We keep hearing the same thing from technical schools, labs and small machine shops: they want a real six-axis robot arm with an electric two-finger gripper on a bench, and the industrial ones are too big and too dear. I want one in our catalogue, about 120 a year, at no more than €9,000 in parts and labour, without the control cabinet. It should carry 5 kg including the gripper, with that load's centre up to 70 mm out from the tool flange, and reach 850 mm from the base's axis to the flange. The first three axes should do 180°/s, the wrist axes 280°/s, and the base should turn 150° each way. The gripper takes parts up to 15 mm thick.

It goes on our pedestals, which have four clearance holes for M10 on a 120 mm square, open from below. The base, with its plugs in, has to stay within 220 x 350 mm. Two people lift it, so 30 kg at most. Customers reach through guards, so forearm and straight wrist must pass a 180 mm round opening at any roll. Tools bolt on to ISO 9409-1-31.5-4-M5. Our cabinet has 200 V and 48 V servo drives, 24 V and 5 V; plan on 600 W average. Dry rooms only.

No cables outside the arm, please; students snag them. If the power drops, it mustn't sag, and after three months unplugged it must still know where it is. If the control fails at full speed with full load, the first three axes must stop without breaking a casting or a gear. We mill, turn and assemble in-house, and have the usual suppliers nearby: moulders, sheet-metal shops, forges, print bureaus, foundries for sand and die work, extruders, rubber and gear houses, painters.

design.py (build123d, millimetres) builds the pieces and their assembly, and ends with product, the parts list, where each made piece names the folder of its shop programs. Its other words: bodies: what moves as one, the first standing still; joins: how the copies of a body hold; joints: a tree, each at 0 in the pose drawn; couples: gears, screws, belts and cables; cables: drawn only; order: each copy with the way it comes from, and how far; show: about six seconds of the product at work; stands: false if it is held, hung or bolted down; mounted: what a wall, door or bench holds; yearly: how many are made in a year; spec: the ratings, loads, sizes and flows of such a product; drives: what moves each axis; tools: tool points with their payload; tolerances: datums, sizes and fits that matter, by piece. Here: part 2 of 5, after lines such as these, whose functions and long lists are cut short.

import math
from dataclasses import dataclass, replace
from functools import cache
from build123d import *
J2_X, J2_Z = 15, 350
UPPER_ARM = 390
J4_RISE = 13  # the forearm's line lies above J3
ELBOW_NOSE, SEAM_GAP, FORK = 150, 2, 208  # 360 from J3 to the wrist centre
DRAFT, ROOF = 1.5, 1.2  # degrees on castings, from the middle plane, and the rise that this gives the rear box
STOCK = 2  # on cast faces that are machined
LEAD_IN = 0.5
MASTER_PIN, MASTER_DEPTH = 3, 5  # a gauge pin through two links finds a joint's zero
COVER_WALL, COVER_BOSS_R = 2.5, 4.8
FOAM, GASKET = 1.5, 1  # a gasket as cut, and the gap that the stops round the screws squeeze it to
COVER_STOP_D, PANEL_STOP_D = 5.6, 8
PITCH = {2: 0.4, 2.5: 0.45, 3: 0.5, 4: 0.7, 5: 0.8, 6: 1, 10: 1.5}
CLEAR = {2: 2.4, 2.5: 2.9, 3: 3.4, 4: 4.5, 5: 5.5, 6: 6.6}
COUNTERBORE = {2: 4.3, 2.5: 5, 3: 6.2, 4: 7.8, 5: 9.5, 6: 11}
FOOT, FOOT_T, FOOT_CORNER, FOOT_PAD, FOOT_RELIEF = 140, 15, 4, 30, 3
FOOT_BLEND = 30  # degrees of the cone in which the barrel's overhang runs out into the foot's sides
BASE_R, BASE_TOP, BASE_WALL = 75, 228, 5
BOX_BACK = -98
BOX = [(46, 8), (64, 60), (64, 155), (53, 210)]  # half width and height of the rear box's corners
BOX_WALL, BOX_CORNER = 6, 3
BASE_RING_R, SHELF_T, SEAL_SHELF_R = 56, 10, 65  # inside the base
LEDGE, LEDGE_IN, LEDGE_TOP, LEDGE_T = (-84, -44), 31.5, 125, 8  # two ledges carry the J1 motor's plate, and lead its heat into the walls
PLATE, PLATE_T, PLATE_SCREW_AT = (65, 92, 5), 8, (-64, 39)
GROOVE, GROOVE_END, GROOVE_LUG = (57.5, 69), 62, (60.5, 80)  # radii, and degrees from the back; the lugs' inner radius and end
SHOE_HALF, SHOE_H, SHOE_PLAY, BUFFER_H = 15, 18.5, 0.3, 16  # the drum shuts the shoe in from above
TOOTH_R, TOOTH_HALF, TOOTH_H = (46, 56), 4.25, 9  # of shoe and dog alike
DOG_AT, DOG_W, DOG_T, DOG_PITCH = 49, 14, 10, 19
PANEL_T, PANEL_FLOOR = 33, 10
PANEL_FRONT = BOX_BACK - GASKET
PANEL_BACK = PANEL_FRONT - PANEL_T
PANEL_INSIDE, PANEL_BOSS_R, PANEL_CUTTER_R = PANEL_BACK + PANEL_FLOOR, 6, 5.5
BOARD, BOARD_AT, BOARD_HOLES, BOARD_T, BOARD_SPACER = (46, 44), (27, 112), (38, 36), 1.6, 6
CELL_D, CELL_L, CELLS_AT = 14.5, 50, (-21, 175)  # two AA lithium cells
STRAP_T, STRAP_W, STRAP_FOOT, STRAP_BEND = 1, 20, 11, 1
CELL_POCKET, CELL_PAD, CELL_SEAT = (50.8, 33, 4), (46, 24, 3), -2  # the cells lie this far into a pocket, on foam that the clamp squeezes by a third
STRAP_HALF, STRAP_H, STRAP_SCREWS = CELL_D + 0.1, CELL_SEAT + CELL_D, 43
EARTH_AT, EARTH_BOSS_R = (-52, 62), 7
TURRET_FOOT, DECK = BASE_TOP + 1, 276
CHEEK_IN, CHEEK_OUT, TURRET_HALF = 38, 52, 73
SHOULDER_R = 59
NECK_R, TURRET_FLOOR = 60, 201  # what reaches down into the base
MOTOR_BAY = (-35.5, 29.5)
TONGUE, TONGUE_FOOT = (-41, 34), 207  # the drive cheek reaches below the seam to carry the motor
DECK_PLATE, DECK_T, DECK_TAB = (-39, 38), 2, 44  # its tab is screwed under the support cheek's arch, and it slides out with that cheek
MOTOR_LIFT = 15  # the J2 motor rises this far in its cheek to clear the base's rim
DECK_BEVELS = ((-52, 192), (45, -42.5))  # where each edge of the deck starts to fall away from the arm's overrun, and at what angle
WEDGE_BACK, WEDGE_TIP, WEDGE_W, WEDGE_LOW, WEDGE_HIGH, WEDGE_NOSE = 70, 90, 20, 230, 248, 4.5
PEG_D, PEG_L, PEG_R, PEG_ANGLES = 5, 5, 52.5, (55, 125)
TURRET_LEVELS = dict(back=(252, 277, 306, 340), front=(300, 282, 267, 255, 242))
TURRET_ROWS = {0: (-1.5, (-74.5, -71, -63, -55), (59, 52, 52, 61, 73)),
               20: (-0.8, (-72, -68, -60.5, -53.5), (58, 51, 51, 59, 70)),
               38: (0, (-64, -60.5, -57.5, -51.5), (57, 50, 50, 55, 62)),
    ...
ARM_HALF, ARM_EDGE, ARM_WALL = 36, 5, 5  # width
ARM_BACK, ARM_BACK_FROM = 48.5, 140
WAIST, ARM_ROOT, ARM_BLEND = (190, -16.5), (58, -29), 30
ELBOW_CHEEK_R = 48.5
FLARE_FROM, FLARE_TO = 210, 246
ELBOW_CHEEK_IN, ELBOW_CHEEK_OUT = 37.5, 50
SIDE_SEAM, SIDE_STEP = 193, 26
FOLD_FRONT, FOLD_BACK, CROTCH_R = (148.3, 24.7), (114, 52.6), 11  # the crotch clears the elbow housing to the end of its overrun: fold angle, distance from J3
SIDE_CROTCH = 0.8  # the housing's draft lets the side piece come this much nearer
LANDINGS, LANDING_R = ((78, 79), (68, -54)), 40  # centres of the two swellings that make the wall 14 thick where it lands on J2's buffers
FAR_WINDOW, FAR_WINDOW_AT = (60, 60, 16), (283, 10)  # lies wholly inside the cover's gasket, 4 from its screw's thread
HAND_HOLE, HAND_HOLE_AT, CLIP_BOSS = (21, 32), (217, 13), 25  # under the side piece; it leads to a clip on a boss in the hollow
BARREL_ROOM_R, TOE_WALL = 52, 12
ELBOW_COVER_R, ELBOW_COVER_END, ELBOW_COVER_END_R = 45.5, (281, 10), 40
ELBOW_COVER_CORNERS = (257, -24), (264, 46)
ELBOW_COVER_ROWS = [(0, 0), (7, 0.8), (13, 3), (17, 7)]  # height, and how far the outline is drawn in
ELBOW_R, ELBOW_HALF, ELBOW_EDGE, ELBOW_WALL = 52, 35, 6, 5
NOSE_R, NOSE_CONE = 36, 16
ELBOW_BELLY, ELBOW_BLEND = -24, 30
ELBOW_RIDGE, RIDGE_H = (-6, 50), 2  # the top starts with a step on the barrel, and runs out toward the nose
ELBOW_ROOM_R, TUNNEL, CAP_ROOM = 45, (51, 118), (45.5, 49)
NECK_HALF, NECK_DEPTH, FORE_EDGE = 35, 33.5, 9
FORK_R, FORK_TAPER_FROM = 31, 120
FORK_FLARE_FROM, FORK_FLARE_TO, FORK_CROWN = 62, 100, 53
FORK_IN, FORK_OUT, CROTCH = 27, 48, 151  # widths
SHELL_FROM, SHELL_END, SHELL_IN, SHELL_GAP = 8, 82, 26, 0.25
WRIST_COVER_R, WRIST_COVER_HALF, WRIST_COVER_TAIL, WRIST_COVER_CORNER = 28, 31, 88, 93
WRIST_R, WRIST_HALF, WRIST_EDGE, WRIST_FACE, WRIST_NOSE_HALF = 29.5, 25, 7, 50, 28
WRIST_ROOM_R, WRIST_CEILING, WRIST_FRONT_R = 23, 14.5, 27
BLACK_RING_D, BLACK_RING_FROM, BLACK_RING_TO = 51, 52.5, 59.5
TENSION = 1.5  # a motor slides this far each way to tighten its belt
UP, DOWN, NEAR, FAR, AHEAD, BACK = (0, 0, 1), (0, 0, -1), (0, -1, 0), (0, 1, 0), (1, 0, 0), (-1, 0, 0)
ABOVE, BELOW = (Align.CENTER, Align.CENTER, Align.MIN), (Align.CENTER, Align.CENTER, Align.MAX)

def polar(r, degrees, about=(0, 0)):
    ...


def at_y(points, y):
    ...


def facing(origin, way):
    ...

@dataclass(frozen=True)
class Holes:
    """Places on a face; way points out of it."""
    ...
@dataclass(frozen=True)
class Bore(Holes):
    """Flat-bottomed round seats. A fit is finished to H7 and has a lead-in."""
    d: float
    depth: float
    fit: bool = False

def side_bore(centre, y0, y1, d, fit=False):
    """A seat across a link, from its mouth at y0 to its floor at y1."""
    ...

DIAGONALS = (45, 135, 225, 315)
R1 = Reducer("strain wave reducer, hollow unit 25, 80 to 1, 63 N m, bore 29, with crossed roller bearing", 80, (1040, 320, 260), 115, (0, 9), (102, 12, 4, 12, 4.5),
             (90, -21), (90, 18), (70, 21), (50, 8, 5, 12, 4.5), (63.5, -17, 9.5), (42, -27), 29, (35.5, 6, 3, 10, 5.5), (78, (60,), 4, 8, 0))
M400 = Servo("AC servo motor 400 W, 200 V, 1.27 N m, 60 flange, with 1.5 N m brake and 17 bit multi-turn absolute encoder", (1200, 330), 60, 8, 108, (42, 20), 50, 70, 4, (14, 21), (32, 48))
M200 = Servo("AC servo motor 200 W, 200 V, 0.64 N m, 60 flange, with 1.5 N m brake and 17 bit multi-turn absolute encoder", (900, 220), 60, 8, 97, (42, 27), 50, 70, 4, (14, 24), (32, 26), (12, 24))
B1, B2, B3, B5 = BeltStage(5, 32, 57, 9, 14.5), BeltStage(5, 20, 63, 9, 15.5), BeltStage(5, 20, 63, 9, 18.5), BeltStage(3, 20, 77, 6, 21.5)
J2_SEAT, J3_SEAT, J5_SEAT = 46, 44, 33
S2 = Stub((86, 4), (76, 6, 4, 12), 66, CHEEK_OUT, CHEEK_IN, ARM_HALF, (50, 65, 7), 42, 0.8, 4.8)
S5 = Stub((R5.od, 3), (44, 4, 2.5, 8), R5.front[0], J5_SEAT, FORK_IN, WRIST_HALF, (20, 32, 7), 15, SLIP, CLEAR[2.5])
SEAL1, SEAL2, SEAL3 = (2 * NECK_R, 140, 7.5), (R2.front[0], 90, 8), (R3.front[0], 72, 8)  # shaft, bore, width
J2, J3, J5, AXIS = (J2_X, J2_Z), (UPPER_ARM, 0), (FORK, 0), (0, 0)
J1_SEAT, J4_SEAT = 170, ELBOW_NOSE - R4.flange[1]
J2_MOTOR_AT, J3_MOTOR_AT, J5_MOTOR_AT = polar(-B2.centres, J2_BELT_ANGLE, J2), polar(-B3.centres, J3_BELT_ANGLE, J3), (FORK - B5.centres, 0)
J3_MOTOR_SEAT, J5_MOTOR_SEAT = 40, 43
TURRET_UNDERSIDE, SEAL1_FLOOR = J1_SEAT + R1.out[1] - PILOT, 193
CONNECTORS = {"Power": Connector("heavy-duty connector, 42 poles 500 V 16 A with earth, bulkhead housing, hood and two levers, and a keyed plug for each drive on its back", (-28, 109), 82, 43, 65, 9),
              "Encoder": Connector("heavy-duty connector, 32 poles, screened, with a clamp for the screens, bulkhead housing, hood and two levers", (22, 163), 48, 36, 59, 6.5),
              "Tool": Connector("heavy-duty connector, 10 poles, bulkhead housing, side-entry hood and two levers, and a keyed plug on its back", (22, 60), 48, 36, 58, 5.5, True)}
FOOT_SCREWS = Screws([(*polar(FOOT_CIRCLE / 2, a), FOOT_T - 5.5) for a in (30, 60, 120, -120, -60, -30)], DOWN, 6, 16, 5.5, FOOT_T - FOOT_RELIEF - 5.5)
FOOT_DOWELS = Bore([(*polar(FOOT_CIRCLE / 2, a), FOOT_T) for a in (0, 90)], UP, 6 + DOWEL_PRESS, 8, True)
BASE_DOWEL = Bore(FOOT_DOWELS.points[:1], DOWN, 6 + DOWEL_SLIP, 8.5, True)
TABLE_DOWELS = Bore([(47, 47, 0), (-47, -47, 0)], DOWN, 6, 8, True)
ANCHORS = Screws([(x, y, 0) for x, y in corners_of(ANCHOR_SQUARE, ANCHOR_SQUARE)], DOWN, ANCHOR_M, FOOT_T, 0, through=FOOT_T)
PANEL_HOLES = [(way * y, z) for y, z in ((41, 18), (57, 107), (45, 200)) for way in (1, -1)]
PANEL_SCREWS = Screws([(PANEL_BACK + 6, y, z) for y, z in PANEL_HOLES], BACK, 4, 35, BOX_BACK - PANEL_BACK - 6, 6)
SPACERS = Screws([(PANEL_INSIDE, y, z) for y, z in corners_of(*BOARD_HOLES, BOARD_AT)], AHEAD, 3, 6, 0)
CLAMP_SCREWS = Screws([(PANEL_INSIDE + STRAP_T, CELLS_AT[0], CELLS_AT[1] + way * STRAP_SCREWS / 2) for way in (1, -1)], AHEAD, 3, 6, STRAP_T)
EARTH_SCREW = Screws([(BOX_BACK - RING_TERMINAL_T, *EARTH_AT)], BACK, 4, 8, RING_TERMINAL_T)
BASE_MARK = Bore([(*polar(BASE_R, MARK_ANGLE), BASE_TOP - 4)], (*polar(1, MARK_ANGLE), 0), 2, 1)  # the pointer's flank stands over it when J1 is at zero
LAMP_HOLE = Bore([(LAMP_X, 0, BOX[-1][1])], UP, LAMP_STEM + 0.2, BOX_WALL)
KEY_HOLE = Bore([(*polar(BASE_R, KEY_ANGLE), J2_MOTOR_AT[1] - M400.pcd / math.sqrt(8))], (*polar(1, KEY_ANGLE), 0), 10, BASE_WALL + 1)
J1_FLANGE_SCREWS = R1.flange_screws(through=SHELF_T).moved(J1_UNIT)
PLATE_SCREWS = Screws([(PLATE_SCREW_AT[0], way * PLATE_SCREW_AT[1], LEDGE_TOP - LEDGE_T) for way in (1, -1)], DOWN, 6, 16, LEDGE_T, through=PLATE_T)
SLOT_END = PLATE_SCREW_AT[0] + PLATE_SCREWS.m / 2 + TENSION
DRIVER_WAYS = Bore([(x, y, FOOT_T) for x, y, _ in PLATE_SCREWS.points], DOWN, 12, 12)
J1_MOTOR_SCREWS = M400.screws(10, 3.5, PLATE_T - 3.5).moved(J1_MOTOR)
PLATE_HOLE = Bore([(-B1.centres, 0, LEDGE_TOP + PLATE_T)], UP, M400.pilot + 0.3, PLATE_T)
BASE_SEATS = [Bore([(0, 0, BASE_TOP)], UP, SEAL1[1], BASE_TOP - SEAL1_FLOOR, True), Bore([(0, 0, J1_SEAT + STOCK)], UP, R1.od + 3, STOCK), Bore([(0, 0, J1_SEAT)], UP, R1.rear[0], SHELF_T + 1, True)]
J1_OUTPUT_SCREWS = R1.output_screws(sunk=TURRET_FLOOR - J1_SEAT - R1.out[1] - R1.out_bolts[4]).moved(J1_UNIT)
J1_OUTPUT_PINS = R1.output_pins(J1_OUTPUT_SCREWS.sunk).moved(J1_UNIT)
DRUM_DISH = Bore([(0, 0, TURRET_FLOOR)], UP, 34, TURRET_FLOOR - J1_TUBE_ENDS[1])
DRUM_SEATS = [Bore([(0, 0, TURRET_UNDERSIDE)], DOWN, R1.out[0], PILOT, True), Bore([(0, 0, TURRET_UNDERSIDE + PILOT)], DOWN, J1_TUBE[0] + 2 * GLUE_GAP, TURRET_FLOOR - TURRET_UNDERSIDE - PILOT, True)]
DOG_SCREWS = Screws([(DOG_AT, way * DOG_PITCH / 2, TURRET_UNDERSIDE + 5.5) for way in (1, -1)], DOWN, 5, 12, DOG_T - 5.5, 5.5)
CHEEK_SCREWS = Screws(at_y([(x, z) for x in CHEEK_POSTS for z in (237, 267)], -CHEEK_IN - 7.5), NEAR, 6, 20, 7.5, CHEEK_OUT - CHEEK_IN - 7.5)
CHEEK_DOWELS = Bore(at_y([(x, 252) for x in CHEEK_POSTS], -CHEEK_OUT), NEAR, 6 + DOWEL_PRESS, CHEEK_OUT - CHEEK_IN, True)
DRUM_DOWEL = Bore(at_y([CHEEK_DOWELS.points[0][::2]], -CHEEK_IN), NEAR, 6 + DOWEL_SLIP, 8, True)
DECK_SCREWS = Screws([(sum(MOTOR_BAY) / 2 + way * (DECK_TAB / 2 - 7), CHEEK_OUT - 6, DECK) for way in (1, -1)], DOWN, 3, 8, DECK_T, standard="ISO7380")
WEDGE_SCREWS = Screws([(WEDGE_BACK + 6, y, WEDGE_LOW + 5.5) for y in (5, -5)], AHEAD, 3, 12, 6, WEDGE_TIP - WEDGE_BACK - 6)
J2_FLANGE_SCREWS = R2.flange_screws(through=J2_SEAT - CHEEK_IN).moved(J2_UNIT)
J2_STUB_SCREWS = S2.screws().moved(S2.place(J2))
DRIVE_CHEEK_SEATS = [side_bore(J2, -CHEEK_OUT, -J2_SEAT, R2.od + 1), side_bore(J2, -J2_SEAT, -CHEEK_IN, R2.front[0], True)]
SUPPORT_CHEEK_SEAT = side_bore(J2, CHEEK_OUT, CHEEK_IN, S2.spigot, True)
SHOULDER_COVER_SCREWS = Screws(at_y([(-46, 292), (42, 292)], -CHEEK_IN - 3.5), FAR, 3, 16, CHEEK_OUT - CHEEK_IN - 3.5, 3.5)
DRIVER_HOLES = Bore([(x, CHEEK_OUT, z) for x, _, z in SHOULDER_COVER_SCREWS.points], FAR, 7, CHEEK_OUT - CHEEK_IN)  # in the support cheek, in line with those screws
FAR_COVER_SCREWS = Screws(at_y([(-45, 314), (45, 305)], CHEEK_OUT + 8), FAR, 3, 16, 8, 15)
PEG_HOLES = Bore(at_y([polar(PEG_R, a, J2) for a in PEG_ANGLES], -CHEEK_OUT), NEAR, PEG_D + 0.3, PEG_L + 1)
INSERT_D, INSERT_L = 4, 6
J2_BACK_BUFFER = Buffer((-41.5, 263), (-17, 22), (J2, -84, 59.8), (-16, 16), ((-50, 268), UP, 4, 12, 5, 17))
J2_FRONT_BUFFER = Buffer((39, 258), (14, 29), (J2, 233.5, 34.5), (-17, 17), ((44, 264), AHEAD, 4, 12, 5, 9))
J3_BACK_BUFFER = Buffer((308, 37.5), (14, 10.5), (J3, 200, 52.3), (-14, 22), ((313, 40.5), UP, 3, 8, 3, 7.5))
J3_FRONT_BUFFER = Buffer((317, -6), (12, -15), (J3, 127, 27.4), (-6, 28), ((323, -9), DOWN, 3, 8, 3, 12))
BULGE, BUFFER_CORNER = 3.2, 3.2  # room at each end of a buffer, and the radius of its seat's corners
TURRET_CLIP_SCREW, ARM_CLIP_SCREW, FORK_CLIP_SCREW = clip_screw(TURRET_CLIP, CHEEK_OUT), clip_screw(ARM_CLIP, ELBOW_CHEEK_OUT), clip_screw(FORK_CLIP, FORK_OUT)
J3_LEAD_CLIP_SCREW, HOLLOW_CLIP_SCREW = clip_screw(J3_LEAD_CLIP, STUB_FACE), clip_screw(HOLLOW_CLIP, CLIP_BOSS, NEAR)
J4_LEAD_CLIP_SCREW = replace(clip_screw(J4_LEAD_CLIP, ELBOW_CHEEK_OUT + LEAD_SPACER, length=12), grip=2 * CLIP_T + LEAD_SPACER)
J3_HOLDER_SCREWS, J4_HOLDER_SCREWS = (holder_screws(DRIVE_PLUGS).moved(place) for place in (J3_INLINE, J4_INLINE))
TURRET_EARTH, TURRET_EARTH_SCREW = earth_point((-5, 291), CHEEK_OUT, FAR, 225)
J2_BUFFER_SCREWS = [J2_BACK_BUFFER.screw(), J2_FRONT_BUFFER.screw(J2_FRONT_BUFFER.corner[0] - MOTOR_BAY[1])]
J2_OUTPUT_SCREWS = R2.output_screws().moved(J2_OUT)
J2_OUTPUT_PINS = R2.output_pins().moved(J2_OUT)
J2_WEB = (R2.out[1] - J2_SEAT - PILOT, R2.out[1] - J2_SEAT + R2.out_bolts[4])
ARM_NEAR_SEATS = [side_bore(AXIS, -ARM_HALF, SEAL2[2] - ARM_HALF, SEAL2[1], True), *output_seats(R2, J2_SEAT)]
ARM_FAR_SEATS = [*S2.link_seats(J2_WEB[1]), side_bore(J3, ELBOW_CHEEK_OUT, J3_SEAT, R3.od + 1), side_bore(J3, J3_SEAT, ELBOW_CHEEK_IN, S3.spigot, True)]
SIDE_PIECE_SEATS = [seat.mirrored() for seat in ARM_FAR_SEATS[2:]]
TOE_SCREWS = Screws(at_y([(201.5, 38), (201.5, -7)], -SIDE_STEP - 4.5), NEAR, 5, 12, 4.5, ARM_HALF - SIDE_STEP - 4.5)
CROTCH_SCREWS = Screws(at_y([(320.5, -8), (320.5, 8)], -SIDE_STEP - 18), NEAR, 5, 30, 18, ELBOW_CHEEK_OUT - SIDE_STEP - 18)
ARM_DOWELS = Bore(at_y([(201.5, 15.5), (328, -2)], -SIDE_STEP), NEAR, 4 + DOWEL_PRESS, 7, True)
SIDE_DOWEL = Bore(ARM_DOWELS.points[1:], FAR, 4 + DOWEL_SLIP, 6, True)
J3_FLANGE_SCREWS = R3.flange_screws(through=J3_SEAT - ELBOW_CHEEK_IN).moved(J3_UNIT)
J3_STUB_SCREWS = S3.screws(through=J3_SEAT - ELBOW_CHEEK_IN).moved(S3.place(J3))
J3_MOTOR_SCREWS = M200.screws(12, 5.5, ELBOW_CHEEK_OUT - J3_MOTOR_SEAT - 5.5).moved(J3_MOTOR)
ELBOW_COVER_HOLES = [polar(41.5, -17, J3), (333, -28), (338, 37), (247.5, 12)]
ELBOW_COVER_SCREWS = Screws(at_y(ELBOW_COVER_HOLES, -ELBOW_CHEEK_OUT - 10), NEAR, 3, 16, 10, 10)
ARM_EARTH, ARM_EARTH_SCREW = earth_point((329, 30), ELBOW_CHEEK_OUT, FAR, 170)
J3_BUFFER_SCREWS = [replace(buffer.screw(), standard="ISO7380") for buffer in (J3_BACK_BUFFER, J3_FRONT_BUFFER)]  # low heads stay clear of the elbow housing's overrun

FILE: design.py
RING_MARK = Bore([(-BLACK_RING_D / 2, 0, 6)], BACK, 2, 0.5)  # in line with it when J6 is at zero


# ---------------------------------------------------------------- mastering
def master_holes(about, r, angle, cheek, link):
    """With the joint at zero, the gauge pin goes through the cable side's cheek into the link."""
    return side_bore(polar(r, angle[0], about), *cheek, MASTER_PIN, True), side_bore(polar(r, angle[1]), link, link - MASTER_DEPTH, MASTER_PIN, True)


J2_MASTER = master_holes(J2, 48, (90, 0), (CHEEK_OUT, CHEEK_IN), ARM_HALF)
J3_MASTER = master_holes(J3, 41.5, (30, 30), (ELBOW_CHEEK_OUT, ELBOW_CHEEK_IN), ELBOW_HALF)
J5_MASTER = master_holes(J5, S5.bolts[0] / 2, (0, 0), (J5_SEAT, FORK_IN), WRIST_HALF)
J5_MASTER_WAY = Bore([(S5.bolts[0] / 2, 0, -S5.flange[1])], DOWN, CLEAR[MASTER_PIN], S5.flange[1])  # in the stub axle's flange
J4_MASTER = [side_bore(at, y, y - MASTER_DEPTH, MASTER_PIN, True) for at, y in (((128, J4_RISE), ELBOW_HALF), ((SHELL_FROM / 2, 0), NECK_HALF))]  # a bar with two pins bridges the seam


# ================================================================ features
def tapped(*groups):
    for group in groups:
        with Locations(group.places(group.grip)):
            Cylinder(group.m / 2, group.thread, align=BELOW, mode=Mode.SUBTRACT)
            if not group.through:
                Cylinder((group.m - PITCH[group.m]) / 2, group.drilled, align=BELOW, mode=Mode.SUBTRACT)


def passed(*groups):
    """Clearance holes, counterbored where the heads are sunk."""
    for group in groups:
        with Locations(group.places()):
            Cylinder(CLEAR[group.m] / 2, group.grip + 1, align=BELOW, mode=Mode.SUBTRACT)
            if group.sunk:
                Cylinder(COUNTERBORE[group.m] / 2, group.sunk + 0.5, align=ABOVE, mode=Mode.SUBTRACT)


def bored(*seats):
    for seat in seats:
        with Locations(seat.places()):
            Cylinder(seat.d / 2, seat.depth, align=BELOW, mode=Mode.SUBTRACT)
            if seat.fit:
                Cone(seat.d / 2, seat.d / 2 + LEAD_IN, LEAD_IN, align=BELOW, mode=Mode.SUBTRACT)


def block(x=(-600, 600), y=(-600, 600), z=(-600, 600), mode=Mode.ADD):
    with Locations((sum(x) / 2, sum(y) / 2, sum(z) / 2)):
        Box(abs(x[1] - x[0]), abs(y[1] - y[0]), abs(z[1] - z[0]), mode=mode)


def section(profile):
    """A turned piece's half section from (radius, z) corners; a third number chamfers that corner."""
    with BuildSketch(Plane.XZ) as half:
        Polygon(*[p[:2] for p in profile], align=None)
        for p in profile:
            if len(p) > 2:
                chamfer(half.vertices().sort_by_distance((p[0], p[1], 0))[0], p[2])
    return half.sketch


def rounded_room(x, y, z, r):
    with BuildPart() as room:
        block(x, y, z)
        fillet(room.edges(), r)
    return room.part


def turned_room(profile, r=3):
    """A core about the Y axis from (radius, y) corners, rounded at those between its two ends."""
    with BuildPart() as room:
        with BuildSketch() as half:
            Polygon((0, profile[0][1]), *profile, (0, profile[-1][1]), align=None)
            fillet(half.vertices().filter_by(lambda v: v.X > 0 and profile[0][1] + 0.1 < v.Y < profile[-1][1] - 0.1), r)
        revolve(axis=Axis.Y)
    return room.part


def motor_pocket(motor, centre, angle, more=0, rounder=2):
    """Room for a motor's flange and its travel, in X and Z."""
    with BuildSketch() as pocket:
        with Locations(centre):
            RectangleRounded(motor.square + 2 + 2 * TENSION + more, motor.square + 2, motor.corner + rounder, rotation=angle)
    return pocket.sketch


def slots(points, width, angle):
    with BuildSketch() as cut:
        with Locations(*points):
            SlotCenterToCenter(2 * TENSION, width, rotation=angle)
    return cut.sketch


def clocking_slot(at, toward, d):
    """For a dowel that only keeps a piece from turning: it points to the dowel or spigot that locates."""
    with BuildSketch() as slot:
        with Locations(at):
            SlotCenterToCenter(1.5, d, rotation=math.degrees(math.atan2(toward[1] - at[1], toward[0] - at[0])))
    return slot.sketch


def motor_slots(motor, centre, angle, width=None):
    """The slots of a motor's pilot and four screws; with a width, those that sink the heads."""
    screws = [polar(motor.pcd / 2, a, centre) for a in DIAGONALS]
    return slots(screws, width, angle) if width else slots(screws, CLEAR[motor.m], angle) + slots([centre], motor.pilot + 0.3, angle)


def sector(r0, r1, a0, a1):
    with BuildSketch() as shape:
        with BuildLine():
            for r, a in ((r0, a0), (r1, a1)):
                CenterArc(AXIS, r, a0, a1 - a0)
                Line(polar(r0, a), polar(r1, a))
        make_face()
    return shape.sketch


def cut_across(sketch, y0, y1, mode=Mode.SUBTRACT):
    extrude(across(y0) * sketch, amount=abs(y1 - y0), dir=(0, y1 - y0, 0), mode=mode)


def beyond(point, angle):
    """All that lies past a line through the point, in the way of the angle."""
    with BuildSketch() as side:
        with Locations(Pos(*point) * Rot(0, 0, angle)):
            Rectangle(200, 400, align=(Align.MIN, Align.CENTER))
    return side.sketch


def buffer_section(buffer):
    (x0, x1), (z0, z1), (joint, angle, distance) = buffer.span(0), buffer.span(1), buffer.face
    with BuildSketch() as shape:
        with Locations((x0, z0)):
            Rectangle(x1 - x0, z1 - z0, align=Align.MIN)
        add(beyond(polar(distance, angle, joint), angle), mode=Mode.INTERSECT)
    return shape.sketch


def stop_buffer(buffer):
    with BuildPart() as body:
        cut_across(buffer_section(buffer), *buffer.y, Mode.ADD)
        passed(buffer.screw())
    return body.part


def buffer_seat(buffer):
    """The seat's floor. It is open to the front, but J2's back buffer stands in a pocket, with room to bulge all round."""
    (x0, x1), (y0, y1) = buffer.span(0), buffer.y
    x0, x1 = (x0 - BULGE / 2, x1 + BULGE / 2) if buffer is J2_BACK_BUFFER else (x0, x1 + 14)
    with BuildSketch(Plane.XY.offset(buffer.corner[1])) as floor:
        with Locations(((x0 + x1) / 2, (y0 + y1) / 2)):
            RectangleRounded(x1 - x0, y1 - y0 + 2 * BULGE, BUFFER_CORNER)
    return floor.sketch


def buffer_seats(*buffers):
    for buffer in buffers:
        extrude(buffer_seat(buffer), amount=2 * buffer.size[1], mode=Mode.SUBTRACT)


# ================================================================ outer shapes of the links
def touch(point, centre, r, hand):
    """Where a line from the point touches the circle; hand 1 is anticlockwise from the point, seen from the centre."""
    dx, dy = point[0] - centre[0], point[1] - centre[1]
    return polar(r, math.degrees(math.atan2(dy, dx) + hand * math.acos(r / math.hypot(dx, dy))), centre)


def near(shapes, *point):
    return shapes.sort_by_distance(Vector(*point))[0]


def across(y):
    """The plane at this y, with a link's X and Z as its axes."""
    return Plane.XZ.offset(-y)


def slab(outline, half, edge, plan=None):
    """An outline in X and Z, drawn out to both sides with draft, narrowed to a plan in X and Y, with round edges."""
    with BuildPart() as half_slab:
        extrude(Plane.XZ * outline, amount=half + (1 if plan else 0), taper=DRAFT)
        if plan:
            extrude(plan, amount=200, both=True, mode=Mode.INTERSECT)
        sides = half_slab.faces().filter_by(lambda f: f.normal_at().Y < -0.5)
        rim = [e for e in sides.edges() if sum(e in f.edges() for f in sides) == 1]
        fillet(rim, edge)
        mirror(about=Plane.XZ)
    return half_slab.part


def flared_plan(x0, x1, narrow, wide):
    """A plan that widens in two arcs between x0 and x1."""
    middle = ((x0 + x1) / 2, -(narrow + wide) / 2)
    with BuildSketch() as plan:
        with BuildLine():
            TangentArc((x0, -narrow), middle, tangent=(1, 0))
            TangentArc((x1, -wide), middle, tangent=(-1, 0))
            Polyline((x1, -wide), (500, -wide), (500, 5), (-100, 5), (-100, -narrow), (x0, -narrow))
        make_face()
    return plan.sketch


def rear_box_outline(inset=0, roof=0):
    """The section of rear box and panel, in Y and Z. roof: the draft of the casting's top and bottom."""
    points = [*BOX, *[(-y, z) for y, z in reversed(BOX)]]
    if roof:
        points = [(0, BOX[0][1] - roof), *points[:4], (0, BOX[-1][1] + roof), *points[4:]]
    with BuildSketch() as outline:
        Polygon(*points, align=None)
        if inset:
            offset(amount=-inset, kind=Kind.INTERSECTION)
        fillet(outline.vertices().filter_by(lambda v: abs(v.X) > 1), BOX_CORNER + inset / 2)
    return outline.sketch


@cache
def base_skin():
    with BuildPart() as skin:
        with BuildSketch(Plane.XY.offset(FOOT_T - STOCK)):
            Circle(BASE_R)
        extrude(amount=BASE_TOP - FOOT_T + 2 * STOCK)
        extrude(Plane.YZ.offset(BOX_BACK - STOCK) * rear_box_outline(roof=ROOF), amount=-BOX_BACK - 30)
    return skin.part


def turret_outline(y, row, wall):
    drawn_in, back, front = row
    foot, head = math.sqrt((BASE_R - wall) ** 2 - y * y), SHOULDER_R - drawn_in - wall
    low = TURRET_FOOT - (1 if wall else 0)
    return [(-foot, low), *zip([x + wall for x in back], TURRET_LEVELS["back"]),
            *[polar(head, a, (J2_X, J2_Z)) for a in (155, 125, 95, 65, 35, 5, -25)], *zip([x - wall for x in front], TURRET_LEVELS["front"]), (foot, low)]


@cache
def turret_skin(wall=0):
    """Drum, cheeks and covers are all cut from this one body. With a wall: the room under the covers."""
    with BuildPart() as skin:
        for side in sorted({way * y for y in TURRET_ROWS for way in (-1, 1)}):
            y = side * (1 - wall / TURRET_HALF)
            with BuildSketch(across(y)):
                with BuildLine():
                    points = turret_outline(y, TURRET_ROWS[abs(side)], wall)
                    steps = [0, 24, 49, 78, 112, 146, 177, 208, 239, 270, 301, 332, 358, 377, 392, 405, 419, 433]
                    add(Edge.make_spline([Vector(p) for p in points], parameters=steps))
                    Line(points[-1], points[0])
                make_face()
        loft()
    return skin.part


def arm_outline():
    j3 = (UPPER_ARM, 0)
    back_knee = (ARM_BACK_FROM, ARM_BACK)
    back_root, front_top = touch(back_knee, (0, 0), SHOULDER_R, 1), touch(WAIST, j3, ELBOW_CHEEK_R, 1)
    run = Vector(ARM_ROOT) - Vector(WAIST)
    with BuildSketch() as outline:
        Circle(SHOULDER_R)
        with Locations(j3):
            Circle(ELBOW_CHEEK_R)
        Polygon((0, 0), tuple(Vector(ARM_ROOT) + run * 0.2)[:2], WAIST, front_top, (UPPER_ARM, ARM_BACK), back_knee, back_root, align=None)
        fillet(near(outline.vertices(), *ARM_ROOT), ARM_BLEND)
        fillet(near(outline.vertices(), *WAIST), 60)
        fillet(near(outline.vertices(), *back_knee), 600)
    return outline.sketch


@cache
def arm_skin():
    wide = ELBOW_CHEEK_OUT + STOCK
    return slab(arm_outline(), wide, ARM_EDGE, flared_plan(FLARE_FROM, FLARE_TO, ARM_HALF, wide))


def nose_cone(x, way, r=NOSE_R):
    """All but the corners that fall away where a square link meets a round seam at x."""
    with BuildPart() as cone:
        with BuildSketch():
            Polygon((x - way * 5, 0), (x - way * 5, r), (x, r), (x + way * NOSE_CONE, r + 13), (x + way * 60, 90), (x + way * 300, 90), (x + way * 300, 0), align=None)
        revolve(axis=Axis.X)
    return cone.part


@cache
def elbow_skin():
    end = ELBOW_NOSE + 20
    top = (end, J4_RISE + NOSE_R + 0.5)
    with BuildSketch() as outline:
        Circle(ELBOW_R)
        Polygon((0, 0), (20, ELBOW_BELLY), (end, J4_RISE - NOSE_R - 0.5), top, touch(top, (0, 0), ELBOW_R, 1), align=None)
        fillet(near(outline.vertices(), 46, ELBOW_BELLY), ELBOW_BLEND)
        fillet(outline.vertices().group_by(Axis.X)[-1], 10)
    with BuildPart() as skin:
        add(slab(outline.sketch, ELBOW_HALF, ELBOW_EDGE))
        with BuildSketch(Plane.XZ):
            step, run_out = ELBOW_RIDGE
            Polygon((step, ELBOW_ROOM_R), (run_out, ELBOW_ROOM_R), (run_out, ELBOW_R - 1), (step, ELBOW_R + RIDGE_H), align=None)
        extrude(amount=ELBOW_HALF - ELBOW_EDGE - 1, both=True, taper=DRAFT)
        with Locations((0, 0, J4_RISE)):
            add(nose_cone(ELBOW_NOSE, -1), mode=Mode.INTERSECT)
    return skin.part


@cache
def forearm_skin():
    knee = (FORK_TAPER_FROM, NECK_DEPTH)
    with BuildSketch() as outline:
        with Locations((FORK, 0)):
            Circle(FORK_R)
        half = [(-25, NECK_DEPTH), knee, touch(knee, (FORK, 0), FORK_R, -1)]
        Polygon(*[(x, -z) for x, z in half], *reversed(half), align=None)
        fillet(outline.vertices().group_by(Axis.X)[0], 14)
        fillet(outline.vertices().filter_by(lambda v: abs(v.X - FORK_TAPER_FROM) < 1), 600)
    with BuildPart() as skin:
        add(slab(outline.sketch, FORK_CROWN, FORE_EDGE, flared_plan(FORK_FLARE_FROM, FORK_FLARE_TO, NECK_HALF, FORK_CROWN)))
        add(nose_cone(-4, 1), mode=Mode.INTERSECT)
    return skin.part


@cache
def wrist_skin():
    corner = (WRIST_FACE + 14, WRIST_NOSE_HALF)
    with BuildSketch() as outline:
        Circle(WRIST_R)
        half = [touch(corner, (0, 0), WRIST_R, 1), corner]
        Polygon(*[(x, -z) for x, z in half], *reversed(half), align=None)
        fillet(outline.vertices().group_by(Axis.X)[-1], 10)
    with BuildPart() as skin:
        add(slab(outline.sketch, WRIST_HALF, WRIST_EDGE))
        add(nose_cone(WRIST_FACE, -1, WRIST_FRONT_R), mode=Mode.INTERSECT)
    return skin.part


def elbow_cover_outline(inset=0):
    j3, (front, back) = (UPPER_ARM, 0), ELBOW_COVER_CORNERS
    with BuildSketch() as outline:
        with BuildLine():
            a, b = touch(front, j3, ELBOW_COVER_R, 1), touch(back, j3, ELBOW_COVER_R, -1)
            Line(front, a)
            ThreePointArc(a, (UPPER_ARM + ELBOW_COVER_R, 0), b)
            Line(b, back)
            ThreePointArc(back, polar(ELBOW_COVER_END_R, 175, ELBOW_COVER_END), front)
        make_face()
        fillet([near(outline.vertices(), *p) for p in ELBOW_COVER_CORNERS], 14)
        if inset:
            offset(amount=-inset)
    return outline.sketch


def wrist_cover_outline(inset=0):
    corner = (WRIST_COVER_CORNER, WRIST_COVER_HALF)
    x, z = touch(corner, (FORK, 0), WRIST_COVER_R, -1)
    with BuildSketch() as outline:
        with BuildLine():
            Line((corner[0], -corner[1]), (x, -z))
            ThreePointArc((x, -z), (FORK + WRIST_COVER_R, 0), (x, z))
            Line((x, z), corner)
            ThreePointArc(corner, (WRIST_COVER_TAIL, 0), (corner[0], -corner[1]))
        make_face()
        fillet(outline.vertices().group_by(Axis.X)[0], 9.5)
        if inset:
            offset(amount=-inset)
    return outline.sketch


def crown(outline, rows, foot, wall=0):
    """A cover's body on the -Y side, lofted up from its rim at y = -foot. With a wall: the room in it."""
    top = rows[-1][0]
    with BuildPart() as body:
        loft([across(-foot - height * (1 - wall / top)) * outline(inset + wall * (1 - 0.4 * height / top)).face() for height, inset in rows])
    return body.part


# ================================================================ base
def foot_outline():
    with BuildSketch() as outline:
        RectangleRounded(FOOT, FOOT, FOOT_CORNER)
    return outline.sketch


def foot_relief():
    """The underside between the four pads."""
    with BuildSketch() as relief:
        Rectangle(FOOT + 40, FOOT + 40)
        with GridLocations(FOOT + 20, FOOT + 20, 2, 2):
            RectangleRounded(2 * FOOT_PAD + 20, 2 * FOOT_PAD + 20, 6, mode=Mode.SUBTRACT)
    return relief.sketch


def foot_blend_r(z):
    return BASE_R - (FOOT_T - z) * math.tan(math.radians(FOOT_BLEND))


def make_foot_plate():
    with BuildPart() as foot:
        extrude(foot_outline(), amount=FOOT_T)
        Cone(foot_blend_r(0), foot_blend_r(FOOT_T), FOOT_T, align=ABOVE)
        block((-99, -FOOT / 2), mode=Mode.SUBTRACT)
        extrude(foot_relief(), amount=FOOT_RELIEF, mode=Mode.SUBTRACT)
        bored(FOOT_DOWELS, TABLE_DOWELS)
        tapped(ANCHORS)
        passed(FOOT_SCREWS)
    return foot.part


@cache
def base_room():
    """The core: motor room, rear box, and the cup for the J1 reducer."""
    inside, shelf = BASE_R - BASE_WALL, J1_SEAT - SHELF_T
    with BuildPart() as room:
        extrude(Plane.YZ.offset(BOX_BACK - STOCK) * rear_box_outline(BOX_WALL), amount=-BOX_BACK - 33)
        with Locations((0, 0, shelf)):
            Cylinder(BASE_R, 80, align=ABOVE, mode=Mode.SUBTRACT)
        with Locations([facing((BOX_BACK - STOCK, y, z), AHEAD) for y, z in PANEL_HOLES]):
            Cylinder(PANEL_BOSS_R, 16, align=ABOVE, mode=Mode.SUBTRACT)
        with Locations(facing((BOX_BACK - STOCK, *EARTH_AT), AHEAD)):
            Cylinder(EARTH_BOSS_R, 14, align=ABOVE, mode=Mode.SUBTRACT)
        profile = [(BASE_RING_R, FOOT_T - STOCK), (BASE_RING_R, FOOT_T + 14), (inside, FOOT_T + 28), (inside, shelf), (R1.rear[0] / 2 - 3, shelf), (R1.rear[0] / 2 - 3, J1_SEAT + STOCK),
                   (SEAL_SHELF_R, J1_SEAT + STOCK), (SEAL_SHELF_R, SEAL1_FLOOR + STOCK), (inside - STOCK, SEAL1_FLOOR + 5), (inside - STOCK, BASE_TOP + STOCK)]
        add(turned_room(profile, 2.5), rotation=(90, 0, 0))
        for way in (1, -1):
            block(LEDGE, (way * LEDGE_IN, way * BASE_R), (LEDGE_TOP - LEDGE_T - STOCK, LEDGE_TOP + STOCK), Mode.SUBTRACT)
            lug = sector(GROOVE_LUG[0], inside, *sorted(180 + way * a for a in (GROOVE_END, GROOVE_LUG[1])))
            extrude(Plane.XY.offset(J1_SEAT) * lug, amount=SHOE_H, mode=Mode.SUBTRACT)
    return room.part


def base_slot():
    return clocking_slot(*[p[:2] for p in reversed(FOOT_DOWELS.points)], BASE_DOWEL.d)


def ledge_faces():
    """What is milled from the back over and under the ledges, in Y and Z."""
    with BuildSketch() as faces:
        for z, edge in ((LEDGE_TOP + 7, PLATE[1] / 2 + 6), (LEDGE_TOP - LEDGE_T - 7, PLATE_SCREW_AT[1] + 11)):
            with Locations((edge - 14, z), (14 - edge, z)):
                RectangleRounded(28, 14, 5.2)
    return faces.sketch


def ledge_slots():
    """Open to the back, so that the motor slides to tighten its belt; in Y and Z."""
    with BuildSketch() as cut:
        with Locations(*[(y, LEDGE_TOP - LEDGE_T / 2) for _, y, _ in PLATE_SCREWS.points]):
            Rectangle(CLEAR[PLATE_SCREWS.m], LEDGE_T + 8)
    return cut.sketch


def stop_groove():
    with BuildSketch() as groove:
        add(sector(*GROOVE, 180 - GROOVE_END, 180 + GROOVE_END))
        with Locations(*[polar(sum(GROOVE) / 2, 180 + way * GROOVE_END) for way in (1, -1)]):
            Circle((GROOVE[1] - GROOVE[0]) / 2)
    return groove.sketch

def make_base():
    with BuildPart() as base:
        add(base_skin())
        add(base_room(), mode=Mode.SUBTRACT)
        block((BOX_BACK, 99), z=(0, BASE_TOP), mode=Mode.INTERSECT)
        block((-FOOT / 2 - 0.5, 99), z=(0, FOOT_T), mode=Mode.SUBTRACT)
        bored(*BASE_SEATS, BASE_DOWEL, BASE_MARK, KEY_HOLE, DRIVER_WAYS)
        extrude(Plane.XY.offset(J1_SEAT) * stop_groove(), amount=SEAL1_FLOOR - J1_SEAT, mode=Mode.SUBTRACT)
        extrude(Plane.YZ.offset(LEDGE[1]) * ledge_faces(), amount=LEDGE[0] - LEDGE[1], mode=Mode.SUBTRACT)
        extrude(Plane.YZ.offset(LEDGE[0]) * ledge_slots(), amount=SLOT_END - LEDGE[0], mode=Mode.SUBTRACT)
        extrude(Plane.XY.offset(FOOT_T) * base_slot(), amount=BASE_DOWEL.depth, mode=Mode.SUBTRACT)
        tapped(J1_FLANGE_SCREWS, FOOT_SCREWS, PANEL_SCREWS, EARTH_SCREW)
    return base.part


def panel_pocket():
    with BuildSketch() as pocket:
        add(rear_box_outline(BOX_WALL))
        with Locations(*PANEL_HOLES):
            Circle(PANEL_BOSS_R, mode=Mode.SUBTRACT)
        offset(amount=-PANEL_CUTTER_R)
        offset(amount=PANEL_CUTTER_R)
    return pocket.sketch


def panel_windows():
    with BuildSketch() as windows:
        for connector in CONNECTORS.values():
            with Locations(connector.at):
                RectangleRounded(*reversed(connector.window), PANEL_CUTTER_R)
    return windows.sketch


def panel_stops(play=0):
    with BuildSketch() as stops:
        with Locations(*PANEL_HOLES):
            Circle(PANEL_STOP_D / 2 + play)
    return stops.sketch


def cell_pocket():
    with BuildSketch() as pocket:
        with Locations(CELLS_AT):
            RectangleRounded(*CELL_POCKET[:2], 4.5)
    return pocket.sketch


def make_connector_panel():
    with BuildPart() as panel:
        extrude(Plane.YZ.offset(PANEL_BACK) * rear_box_outline(), amount=PANEL_T)
        chamfer(panel.faces().sort_by(Axis.X)[0].edges(), 1)
        extrude(Plane.YZ.offset(PANEL_INSIDE) * panel_pocket(), amount=PANEL_T, mode=Mode.SUBTRACT)
        extrude(Plane.YZ.offset(PANEL_BACK) * panel_windows(), amount=PANEL_FLOOR, mode=Mode.SUBTRACT)
        extrude(Plane.YZ.offset(PANEL_INSIDE) * cell_pocket(), amount=-CELL_POCKET[2], mode=Mode.SUBTRACT)
        extrude(Plane.YZ.offset(PANEL_FRONT) * panel_stops(), amount=GASKET)
        passed(PANEL_SCREWS)
        tapped(SPACERS, CLAMP_SCREWS, *[c.screws().moved(c.place) for c in CONNECTORS.values()])
        bored(LAMP_HOLE)
    return panel.part


def make_panel_gasket():
    with BuildPart() as gasket:
        with BuildSketch():
            add(rear_box_outline())
            add(panel_pocket(), mode=Mode.SUBTRACT)
            add(panel_stops(0.1), mode=Mode.SUBTRACT)
        extrude(amount=FOAM)
    return gasket.part


def plate_outline():
    with BuildSketch() as outline:
        with Locations((-B1.centres, 0)):
            RectangleRounded(*PLATE)
    return outline.sketch


def make_j1_motor_plate():
    with BuildPart() as plate:
        extrude(Plane.XY.offset(LEDGE_TOP) * plate_outline(), amount=PLATE_T)
        bored(PLATE_HOLE)
        passed(J1_MOTOR_SCREWS)
        tapped(PLATE_SCREWS)
    return plate.part


def shoe_outline(tooth):
    """In the groove, or with the tooth, above the reducer's flange."""
    inner = GROOVE[0] + (-SHOE_PLAY if tooth else SHOE_PLAY)
    with BuildSketch() as outline:
        add(sector(inner, GROOVE[1] - SHOE_PLAY, 180 - SHOE_HALF, 180 + SHOE_HALF))
        if tooth:
            add(sector(TOOTH_R[0], inner + 1, 180 - TOOTH_HALF, 180 + TOOTH_HALF))
            fillet([near(outline.vertices(), *polar(inner, 180 + way * TOOTH_HALF)) for way in (1, -1)], 2.1)
    return outline.sketch


def make_j1_stop_shoe():
    with BuildPart() as shoe:
        extrude(Plane.XY.offset(J1_SEAT) * shoe_outline(False), amount=SHOE_H)
        extrude(Plane.XY.offset(J1_SEAT + SHOE_H) * shoe_outline(True), amount=-TOOTH_H)
    return shoe.part


def buffer_outline():
    with BuildSketch() as outline:
        add(stop_groove())
        add(sector(GROOVE[0] - 1, GROOVE[1] + 1, 90, 180 - SHOE_HALF), mode=Mode.INTERSECT)
    return outline.sketch


def make_j1_stop_buffer():
    with BuildPart() as buffer:
        extrude(buffer_outline(), amount=BUFFER_H / 2, both=True)
    return buffer.part


def make_battery_clamp():
    half, top = STRAP_HALF, STRAP_H
    outer = half + STRAP_T
    with BuildPart() as clamp:
        with BuildSketch(Plane.XZ) as hat:
            side = [(half, top), (half, 0), (outer + STRAP_FOOT, 0), (outer + STRAP_FOOT, STRAP_T), (outer, STRAP_T), (outer, top + STRAP_T)]
            Polygon(*side, *[(-x, z) for x, z in reversed(side)], align=None)
            for corners, r in (((0, 4), STRAP_BEND), ((1, 5), STRAP_BEND + STRAP_T)):
                fillet([near(hat.vertices(), way * side[k][0], side[k][1]) for k in corners for way in (1, -1)], r)
        extrude(amount=STRAP_W / 2, both=True)
        with GridLocations(STRAP_SCREWS, 0, 2, 1):
            Hole(CLEAR[CLAMP_SCREWS.m] / 2)
    return clamp.part


def make_backup_board():
    with BuildPart() as board:
        Box(*BOARD, BOARD_T, align=ABOVE)
        with GridLocations(*BOARD_HOLES, 2, 2):
            Hole(1.6)
    return board.part


# ================================================================ turret
def drum_slot():
    return clocking_slot(*[p[::2] for p in reversed(CHEEK_DOWELS.points)], DRUM_DOWEL.d)


def dog_foot(play=0):
    with BuildSketch() as foot:
        with Locations((DOG_AT, 0)):
            SlotCenterToCenter(DOG_PITCH, DOG_W + play, rotation=90)
    return foot.sketch


def dog_tooth():
    with BuildSketch() as outline:
        add(sector(*TOOTH_R, -TOOTH_HALF, TOOTH_HALF))
        fillet(outline.vertices(), 1)
    return outline.sketch


def make_j1_stop_dog():
    """Its foot is let into the drum, which takes the blow; the screws only keep it there."""
    with BuildPart() as dog:
        extrude(Plane.XY.offset(TURRET_UNDERSIDE) * dog_foot(), amount=DOG_T)
        extrude(Plane.XY.offset(TURRET_UNDERSIDE) * dog_tooth(), amount=-TOOTH_H - 0.5)
        passed(DOG_SCREWS)
    return dog.part


def deck_bevels():
    """What is milled off the deck's two edges, in X and Z."""
    with BuildSketch() as waste:
        for x, angle in DECK_BEVELS:
            with Locations(Pos(x, DECK) * Rot(0, 0, angle) * Pos(8, 0)):
                Rectangle(56, 22, align=(Align.CENTER, Align.MIN if x > 0 else Align.MAX))
    return waste.sketch


def make_turret_drum():
    with BuildPart() as drum:
        add(turret_skin())
        with Locations((0, 0, TURRET_FLOOR)):
            Cylinder(NECK_R, TURRET_FOOT - TURRET_FLOOR, align=ABOVE)
        block(y=(-CHEEK_IN, CHEEK_IN), z=(0, DECK), mode=Mode.INTERSECT)
        block(MOTOR_BAY, mode=Mode.SUBTRACT)
        revolve(section([(0, TURRET_UNDERSIDE), (NECK_R, TURRET_UNDERSIDE, 1), (NECK_R, TURRET_FLOOR), (0, TURRET_FLOOR)]))
        block((WEDGE_BACK, 99), (-WEDGE_W / 2 - 0.1, WEDGE_W / 2 + 0.1), mode=Mode.SUBTRACT)
        bored(*DRUM_SEATS, DRUM_DISH, J1_OUTPUT_PINS, DRUM_DOWEL, DRUM_DOWEL.mirrored())
        extrude(Plane.XY.offset(TURRET_UNDERSIDE) * dog_foot(0.1), amount=DOG_T, mode=Mode.SUBTRACT)
        for way in (1, -1):
            cut_across(drum_slot(), way * CHEEK_IN, way * (CHEEK_IN - DRUM_DOWEL.depth))
        passed(J1_OUTPUT_SCREWS)
        cut_across(deck_bevels(), -CHEEK_OUT, CHEEK_OUT)
        buffer_seats(J2_BACK_BUFFER, J2_FRONT_BUFFER)
        tapped(DOG_SCREWS, CHEEK_SCREWS, CHEEK_SCREWS.mirrored(), WEDGE_SCREWS, *J2_BUFFER_SCREWS)
    return drum.part


def make_j2_back_buffer():
    return stop_buffer(J2_BACK_BUFFER)


def make_j2_front_buffer():
    return stop_buffer(J2_FRONT_BUFFER)


def cheek_foot(drive):
    """What is milled off a cheek's lower end, in X and Z: round the tongue that carries the motor, or the arch over its tail."""
    with BuildSketch() as waste:
        with Locations((0, TURRET_FOOT)):
            Rectangle(200, 60, align=(Align.CENTER, Align.MAX))
        if drive:
            with Locations((sum(TONGUE) / 2, TONGUE_FOOT)):
                RectangleRounded(TONGUE[1] - TONGUE[0], 60, 8, align=(Align.CENTER, Align.MIN), mode=Mode.SUBTRACT)
            fillet([near(waste.vertices(), x, TURRET_FOOT) for x in TONGUE], 6.5)
        else:
            with Locations((sum(MOTOR_BAY) / 2, DECK + DECK_T)):
                RectangleRounded(MOTOR_BAY[1] - MOTOR_BAY[0], 80, 8, align=(Align.CENTER, Align.MAX))
    return waste.sketch


def cheek_holes(side):
    """What both cheeks have: screws and dowels to the drum, and the cover's pegs."""
    hand = (lambda holes: holes) if side < 0 else Holes.mirrored
    passed(hand(CHEEK_SCREWS))
    bored(hand(CHEEK_DOWELS), hand(PEG_HOLES))


def j2_motor_pocket():
    return motor_pocket(M400, (J2_MOTOR_AT[0], J2_MOTOR_AT[1] + MOTOR_LIFT / 2), 90, MOTOR_LIFT)


def make_drive_cheek():
    with BuildPart() as cheek:
        add(turret_skin())
        block((TONGUE[0] - 7, TONGUE[1] + 7), z=(TONGUE_FOOT, TURRET_FOOT))
        block(y=(-CHEEK_OUT, -CHEEK_IN), mode=Mode.INTERSECT)
        cut_across(cheek_foot(True), -CHEEK_OUT, -CHEEK_IN)
        cut_across(j2_motor_pocket(), -CHEEK_IN, -J2_SEAT)
        cut_across(motor_slots(M400, J2_MOTOR_AT, 90), -CHEEK_OUT, -J2_SEAT)
        bored(*DRIVE_CHEEK_SEATS)
        tapped(J2_FLANGE_SCREWS)
        passed(SHOULDER_COVER_SCREWS)
        cheek_holes(-1)
    return cheek.part


def make_support_cheek():
    with BuildPart() as cheek:
        add(turret_skin())
        block(y=(CHEEK_IN, CHEEK_OUT), mode=Mode.INTERSECT)
        cut_across(cheek_foot(False), CHEEK_IN, CHEEK_OUT)
        bored(SUPPORT_CHEEK_SEAT, DRIVER_HOLES, J2_MASTER[0])
        tapped(J2_STUB_SCREWS, TURRET_CLIP_SCREW, FAR_COVER_SCREWS, DECK_SCREWS, J3_HOLDER_SCREWS, TURRET_EARTH_SCREW)
        cheek_holes(1)
    return cheek.part


def shoulder_cover(screws):
    """On the near side, with two pegs and a boss for each screw."""
    with BuildPart() as room:
        add(turret_skin(COVER_WALL))
        with Locations([facing((x, 1 - CHEEK_OUT, z), NEAR) for x, _, z in screws.points]):
            Cylinder(COVER_BOSS_R, 40, align=ABOVE, mode=Mode.SUBTRACT)
        with Locations(PEG_HOLES.places(1)):
            Cylinder(4, 40, align=ABOVE, mode=Mode.SUBTRACT)
    with BuildPart() as cover:
        add(turret_skin())
        add(room.part, mode=Mode.SUBTRACT)
        block(y=(-99, -CHEEK_OUT), mode=Mode.INTERSECT)
        with Locations(PEG_HOLES.places()):
            Cylinder(PEG_D / 2, PEG_L, align=BELOW)
        chamfer(cover.faces().sort_by(Axis.Y)[-2:].edges(), 0.6)
    return cover.part


def make_shoulder_cover():
    with BuildPart() as cover:
        add(shoulder_cover(SHOULDER_COVER_SCREWS))
        with Locations(SHOULDER_COVER_SCREWS.places(SHOULDER_COVER_SCREWS.grip)):
            Cylinder(INSERT_D / 2, INSERT_L + 1.5, align=BELOW, mode=Mode.SUBTRACT)
    return cover.part


def make_far_shoulder_cover():  # screwed from outside
    with BuildPart() as cover:
        mirror(shoulder_cover(FAR_COVER_SCREWS), about=Plane.XZ)
        passed(FAR_COVER_SCREWS)
    return cover.part


def make_deck_plate():
    with BuildPart() as plate:
        with BuildSketch():
            with Locations((sum(DECK_PLATE) / 2, 0)):
                RectangleRounded(DECK_PLATE[1] - DECK_PLATE[0], 2 * CHEEK_IN - 0.8, 2)
            with Locations((J2_MOTOR_AT[0], 0.4 - J2_SEAT)):  # a tab closes the motor's pocket
                RectangleRounded(M400.square + 1, 20, 2, align=(Align.CENTER, Align.MIN))
            with Locations((sum(MOTOR_BAY) / 2, CHEEK_OUT - 0.5)):
                RectangleRounded(DECK_TAB, 20, 2, align=(Align.CENTER, Align.MAX))
            with Locations(*[p[:2] for p in DECK_SCREWS.points]):
                Circle(CLEAR[DECK_SCREWS.m] / 2, mode=Mode.SUBTRACT)
        extrude(amount=DECK_T)
    return plate.part


def wedge_outline():
    with BuildSketch() as outline:
        Polygon((WEDGE_BACK, WEDGE_LOW), (WEDGE_TIP, WEDGE_LOW), (WEDGE_TIP, WEDGE_LOW + WEDGE_NOSE), (WEDGE_BACK, WEDGE_HIGH), align=None)
    return outline.sketch


def make_pointer_wedge():
    with BuildPart() as wedge:
        extrude(Plane.XZ * wedge_outline(), amount=WEDGE_W / 2, both=True)
        passed(WEDGE_SCREWS)
    return wedge.part


# ================================================================ upper arm
def crotch_tip(nearer):
    (front, a), (back, b) = [(angle, distance - nearer) for angle, distance in (FOLD_FRONT, FOLD_BACK)]
    n1, n2 = Vector(polar(1, 270 - front)), Vector(polar(1, 90 + back))
    det = n1.X * n2.Y - n1.Y * n2.X
    return UPPER_ARM + (a * n2.Y - b * n1.Y) / det, (b * n1.X - a * n2.X) / det


def elbow_gap(nearer=0):
    """Where the elbow housing swings between the cheeks, in X and Z."""
    front, back, tip = FOLD_FRONT[0], FOLD_BACK[0], crotch_tip(nearer)
    low, high = polar(90, -front, tip), polar(75, back, tip)
    with BuildSketch() as gap:
        Polygon(tip, low, (UPPER_ARM + 70, low[1] - 15), (UPPER_ARM + 70, high[1]), high, align=None)
        fillet(near(gap.vertices(), *tip), CROTCH_R)
    return gap.sketch


def barrel_room(r, web, mouths, half, hole):
    """The core of a joint's barrel: a room each side of the web that the reducer's output is screwed to."""
    (near_mouth, far_mouth), lip = mouths, half - 10
    return turned_room([(near_mouth, -half - 1), (near_mouth, -lip), (r, -lip), (r, web[0] - STOCK), (hole, web[0] - STOCK), (hole, web[1] + STOCK),
                        (r, web[1] + STOCK), (r, lip), (far_mouth, lip), (far_mouth, half + 1)], 2.5)


def j3_motor_bay():
    with BuildSketch() as bay:
        with Locations(J3_MOTOR_AT):
            RectangleRounded(M200.square + 2 + 2 * TENSION, M200.square + 2, M200.frame[1] + 1)
    return bay.sketch


def far_window():
    """Lets the J3 motor's cap and the harness out under the far cover."""
    with BuildSketch() as window:
        with Locations(FAR_WINDOW_AT):
            RectangleRounded(*FAR_WINDOW)
    return window.sketch


def hand_hole(inset=0):
    with BuildSketch() as hole:
        with Locations(HAND_HOLE_AT):
            SlotOverall(HAND_HOLE[1] - 2 * inset, HAND_HOLE[0] - 2 * inset, rotation=90)
    return hole.sketch


@cache
def arm_room():
    inner, toe, bay = ARM_HALF - ARM_WALL, TOE_WALL - SIDE_STEP, J3_MOTOR_AT[0] - M200.square / 2 + 8
    with BuildSketch() as inside:
        add(arm_outline())
        offset(amount=-ARM_WALL)
    with BuildPart() as hollow:
        add(slab(inside.sketch, inner + 9, 3, flared_plan(FLARE_FROM + 5, FLARE_TO, inner, inner + 9)))
        with BuildSketch() as plan:
            Polygon((35, J2_WEB[1] + 6), (60, J2_WEB[1] + 6), (60, -ARM_HALF), (SIDE_SEAM - 32, -ARM_HALF), (SIDE_SEAM - 6, toe), (bay, toe), (bay, 60), (56, 60), (56, inner), (48, inner - 7), (35, inner - 7), align=None)
            fillet(plan.vertices(), 3)
        extrude(amount=80, both=True, mode=Mode.INTERSECT)
        with Locations([facing(at, FAR) for at in at_y(LANDINGS, 0)]):
            Cylinder(LANDING_R, 2 * ARM_HALF, mode=Mode.SUBTRACT)
        cut_across(hand_hole(1.5), CLIP_BOSS - STOCK, ELBOW_CHEEK_OUT)
    with BuildPart() as room:
        add(hollow.part)
        add(barrel_room(BARREL_ROOM_R, J2_WEB, (SEAL2[1] / 2 - 3, S2.bearing[1] / 2 - 4), ARM_HALF, 15))
        shoulder = M200.length - M200.cap[1] - J3_MOTOR_SEAT
        cut_across(j3_motor_bay(), -SIDE_STEP - STOCK, shoulder + 2, Mode.ADD)
        cut_across(far_window(), shoulder - 2, ELBOW_CHEEK_OUT + STOCK, Mode.ADD)
    return room.part


def make_upper_arm():
    with BuildPart() as arm:
        add(arm_skin())
        block(y=(-99, ELBOW_CHEEK_OUT), mode=Mode.INTERSECT)
        block((SIDE_SEAM, 600), (-99, -SIDE_STEP), mode=Mode.SUBTRACT)
        cut_across(elbow_gap(), -99, ELBOW_CHEEK_IN)
        add(arm_room(), mode=Mode.SUBTRACT)
        bored(*ARM_NEAR_SEATS, *ARM_FAR_SEATS, ARM_DOWELS, J2_OUTPUT_PINS, J2_MASTER[1], J3_MASTER[0])
        passed(J2_OUTPUT_SCREWS)
        cut_across(hand_hole(), -SIDE_STEP, CLIP_BOSS)
        buffer_seats(J3_BACK_BUFFER, J3_FRONT_BUFFER)
        tapped(TOE_SCREWS, CROTCH_SCREWS, J3_STUB_SCREWS, ELBOW_COVER_SCREWS.mirrored(), *J3_BUFFER_SCREWS)
        tapped(HOLLOW_CLIP_SCREW, ARM_CLIP_SCREW, J4_LEAD_CLIP_SCREW, J4_HOLDER_SCREWS, ARM_EARTH_SCREW)
    return arm.part


def make_j3_back_buffer():
    return stop_buffer(J3_BACK_BUFFER)


def make_j3_front_buffer():
    return stop_buffer(J3_FRONT_BUFFER)


def side_piece_slot():
    return clocking_slot(*[p[::2] for p in ARM_DOWELS.points], SIDE_DOWEL.d)


def j3_motor_pocket():  # its rounder corners leave a wall toward the crotch
    return motor_pocket(M200, J3_MOTOR_AT, 0, rounder=3)


def make_side_piece():
    with BuildPart() as side:
        add(arm_skin())
        block((SIDE_SEAM + 0.2, 600), (-ELBOW_CHEEK_OUT, -SIDE_STEP), mode=Mode.INTERSECT)
        cut_across(elbow_gap(SIDE_CROTCH), 0, -ELBOW_CHEEK_IN)
        cut_across(j3_motor_pocket(), 0, -J3_MOTOR_SEAT)
        cut_across(motor_slots(M200, J3_MOTOR_AT, 0), 0, -99)
        cut_across(motor_slots(M200, J3_MOTOR_AT, 0, COUNTERBORE[M200.m]), -J3_MOTOR_SEAT - J3_MOTOR_SCREWS.grip, -99)
        bored(*SIDE_PIECE_SEATS, SIDE_DOWEL)
        cut_across(side_piece_slot(), -SIDE_STEP, -SIDE_STEP - SIDE_DOWEL.depth)
        passed(TOE_SCREWS, CROTCH_SCREWS)
        tapped(J3_FLANGE_SCREWS, ELBOW_COVER_SCREWS)
    return side.part


def nearest_edge(outline, point):
    return outline().face().outer_wire().distance_to_with_closest_points((*point, 0))[1]


def screwed_cover(outline, rows, face, screws):
    """A domed cover on its gasket, with a boss under each sunk screw that reaches through the gasket to the link."""
    with BuildPart() as room:
        add(crown(outline, rows, face + GASKET, COVER_WALL))
        with BuildSketch(across(-face)):
            for x, _, z in screws.points:
                SlotCenterPoint(nearest_edge(outline, (x, z)), (x, z), 2 * COVER_BOSS_R)
        extrude(amount=40, mode=Mode.SUBTRACT)
    with BuildPart() as cover:
        add(crown(outline, rows, face + GASKET))
        add(room.part, mode=Mode.SUBTRACT)
        with Locations(screws.places(screws.grip)):
            Cylinder(COVER_STOP_D / 2, GASKET, align=ABOVE)
        passed(screws)
        with BuildSketch(across(screws.points[0][1])):  # each counterbore near the cover's edge opens to it
            for x, _, z in screws.points:
                edge = nearest_edge(outline, (x, z))
                if (edge - Vector(x, z)).length < 6:
                    SlotCenterPoint(edge, (x, z), COUNTERBORE[screws.m])
        extrude(amount=screws.sunk, mode=Mode.SUBTRACT)
    return cover.part


def cover_gasket(outline, holes, width):
    with BuildPart() as gasket:
        with BuildSketch():
            add(outline())
            add(outline(width), mode=Mode.SUBTRACT)
            for hole in holes:
                SlotCenterPoint(nearest_edge(outline, hole), hole, 2 * COVER_BOSS_R)
            with Locations(*holes):
                Circle(COVER_STOP_D / 2 + 0.1, mode=Mode.SUBTRACT)
            add(outline(), mode=Mode.INTERSECT)
        extrude(amount=FOAM)
    return gasket.part


@cache
def make_elbow_cover():
    return screwed_cover(elbow_cover_outline, ELBOW_COVER_ROWS, ELBOW_CHEEK_OUT, ELBOW_COVER_SCREWS)


def make_far_elbow_cover():
    with BuildPart() as cover:
        mirror(make_elbow_cover(), about=Plane.XZ)
    return cover.part


def make_elbow_gasket():
    return cover_gasket(elbow_cover_outline, ELBOW_COVER_HOLES, 3.5)
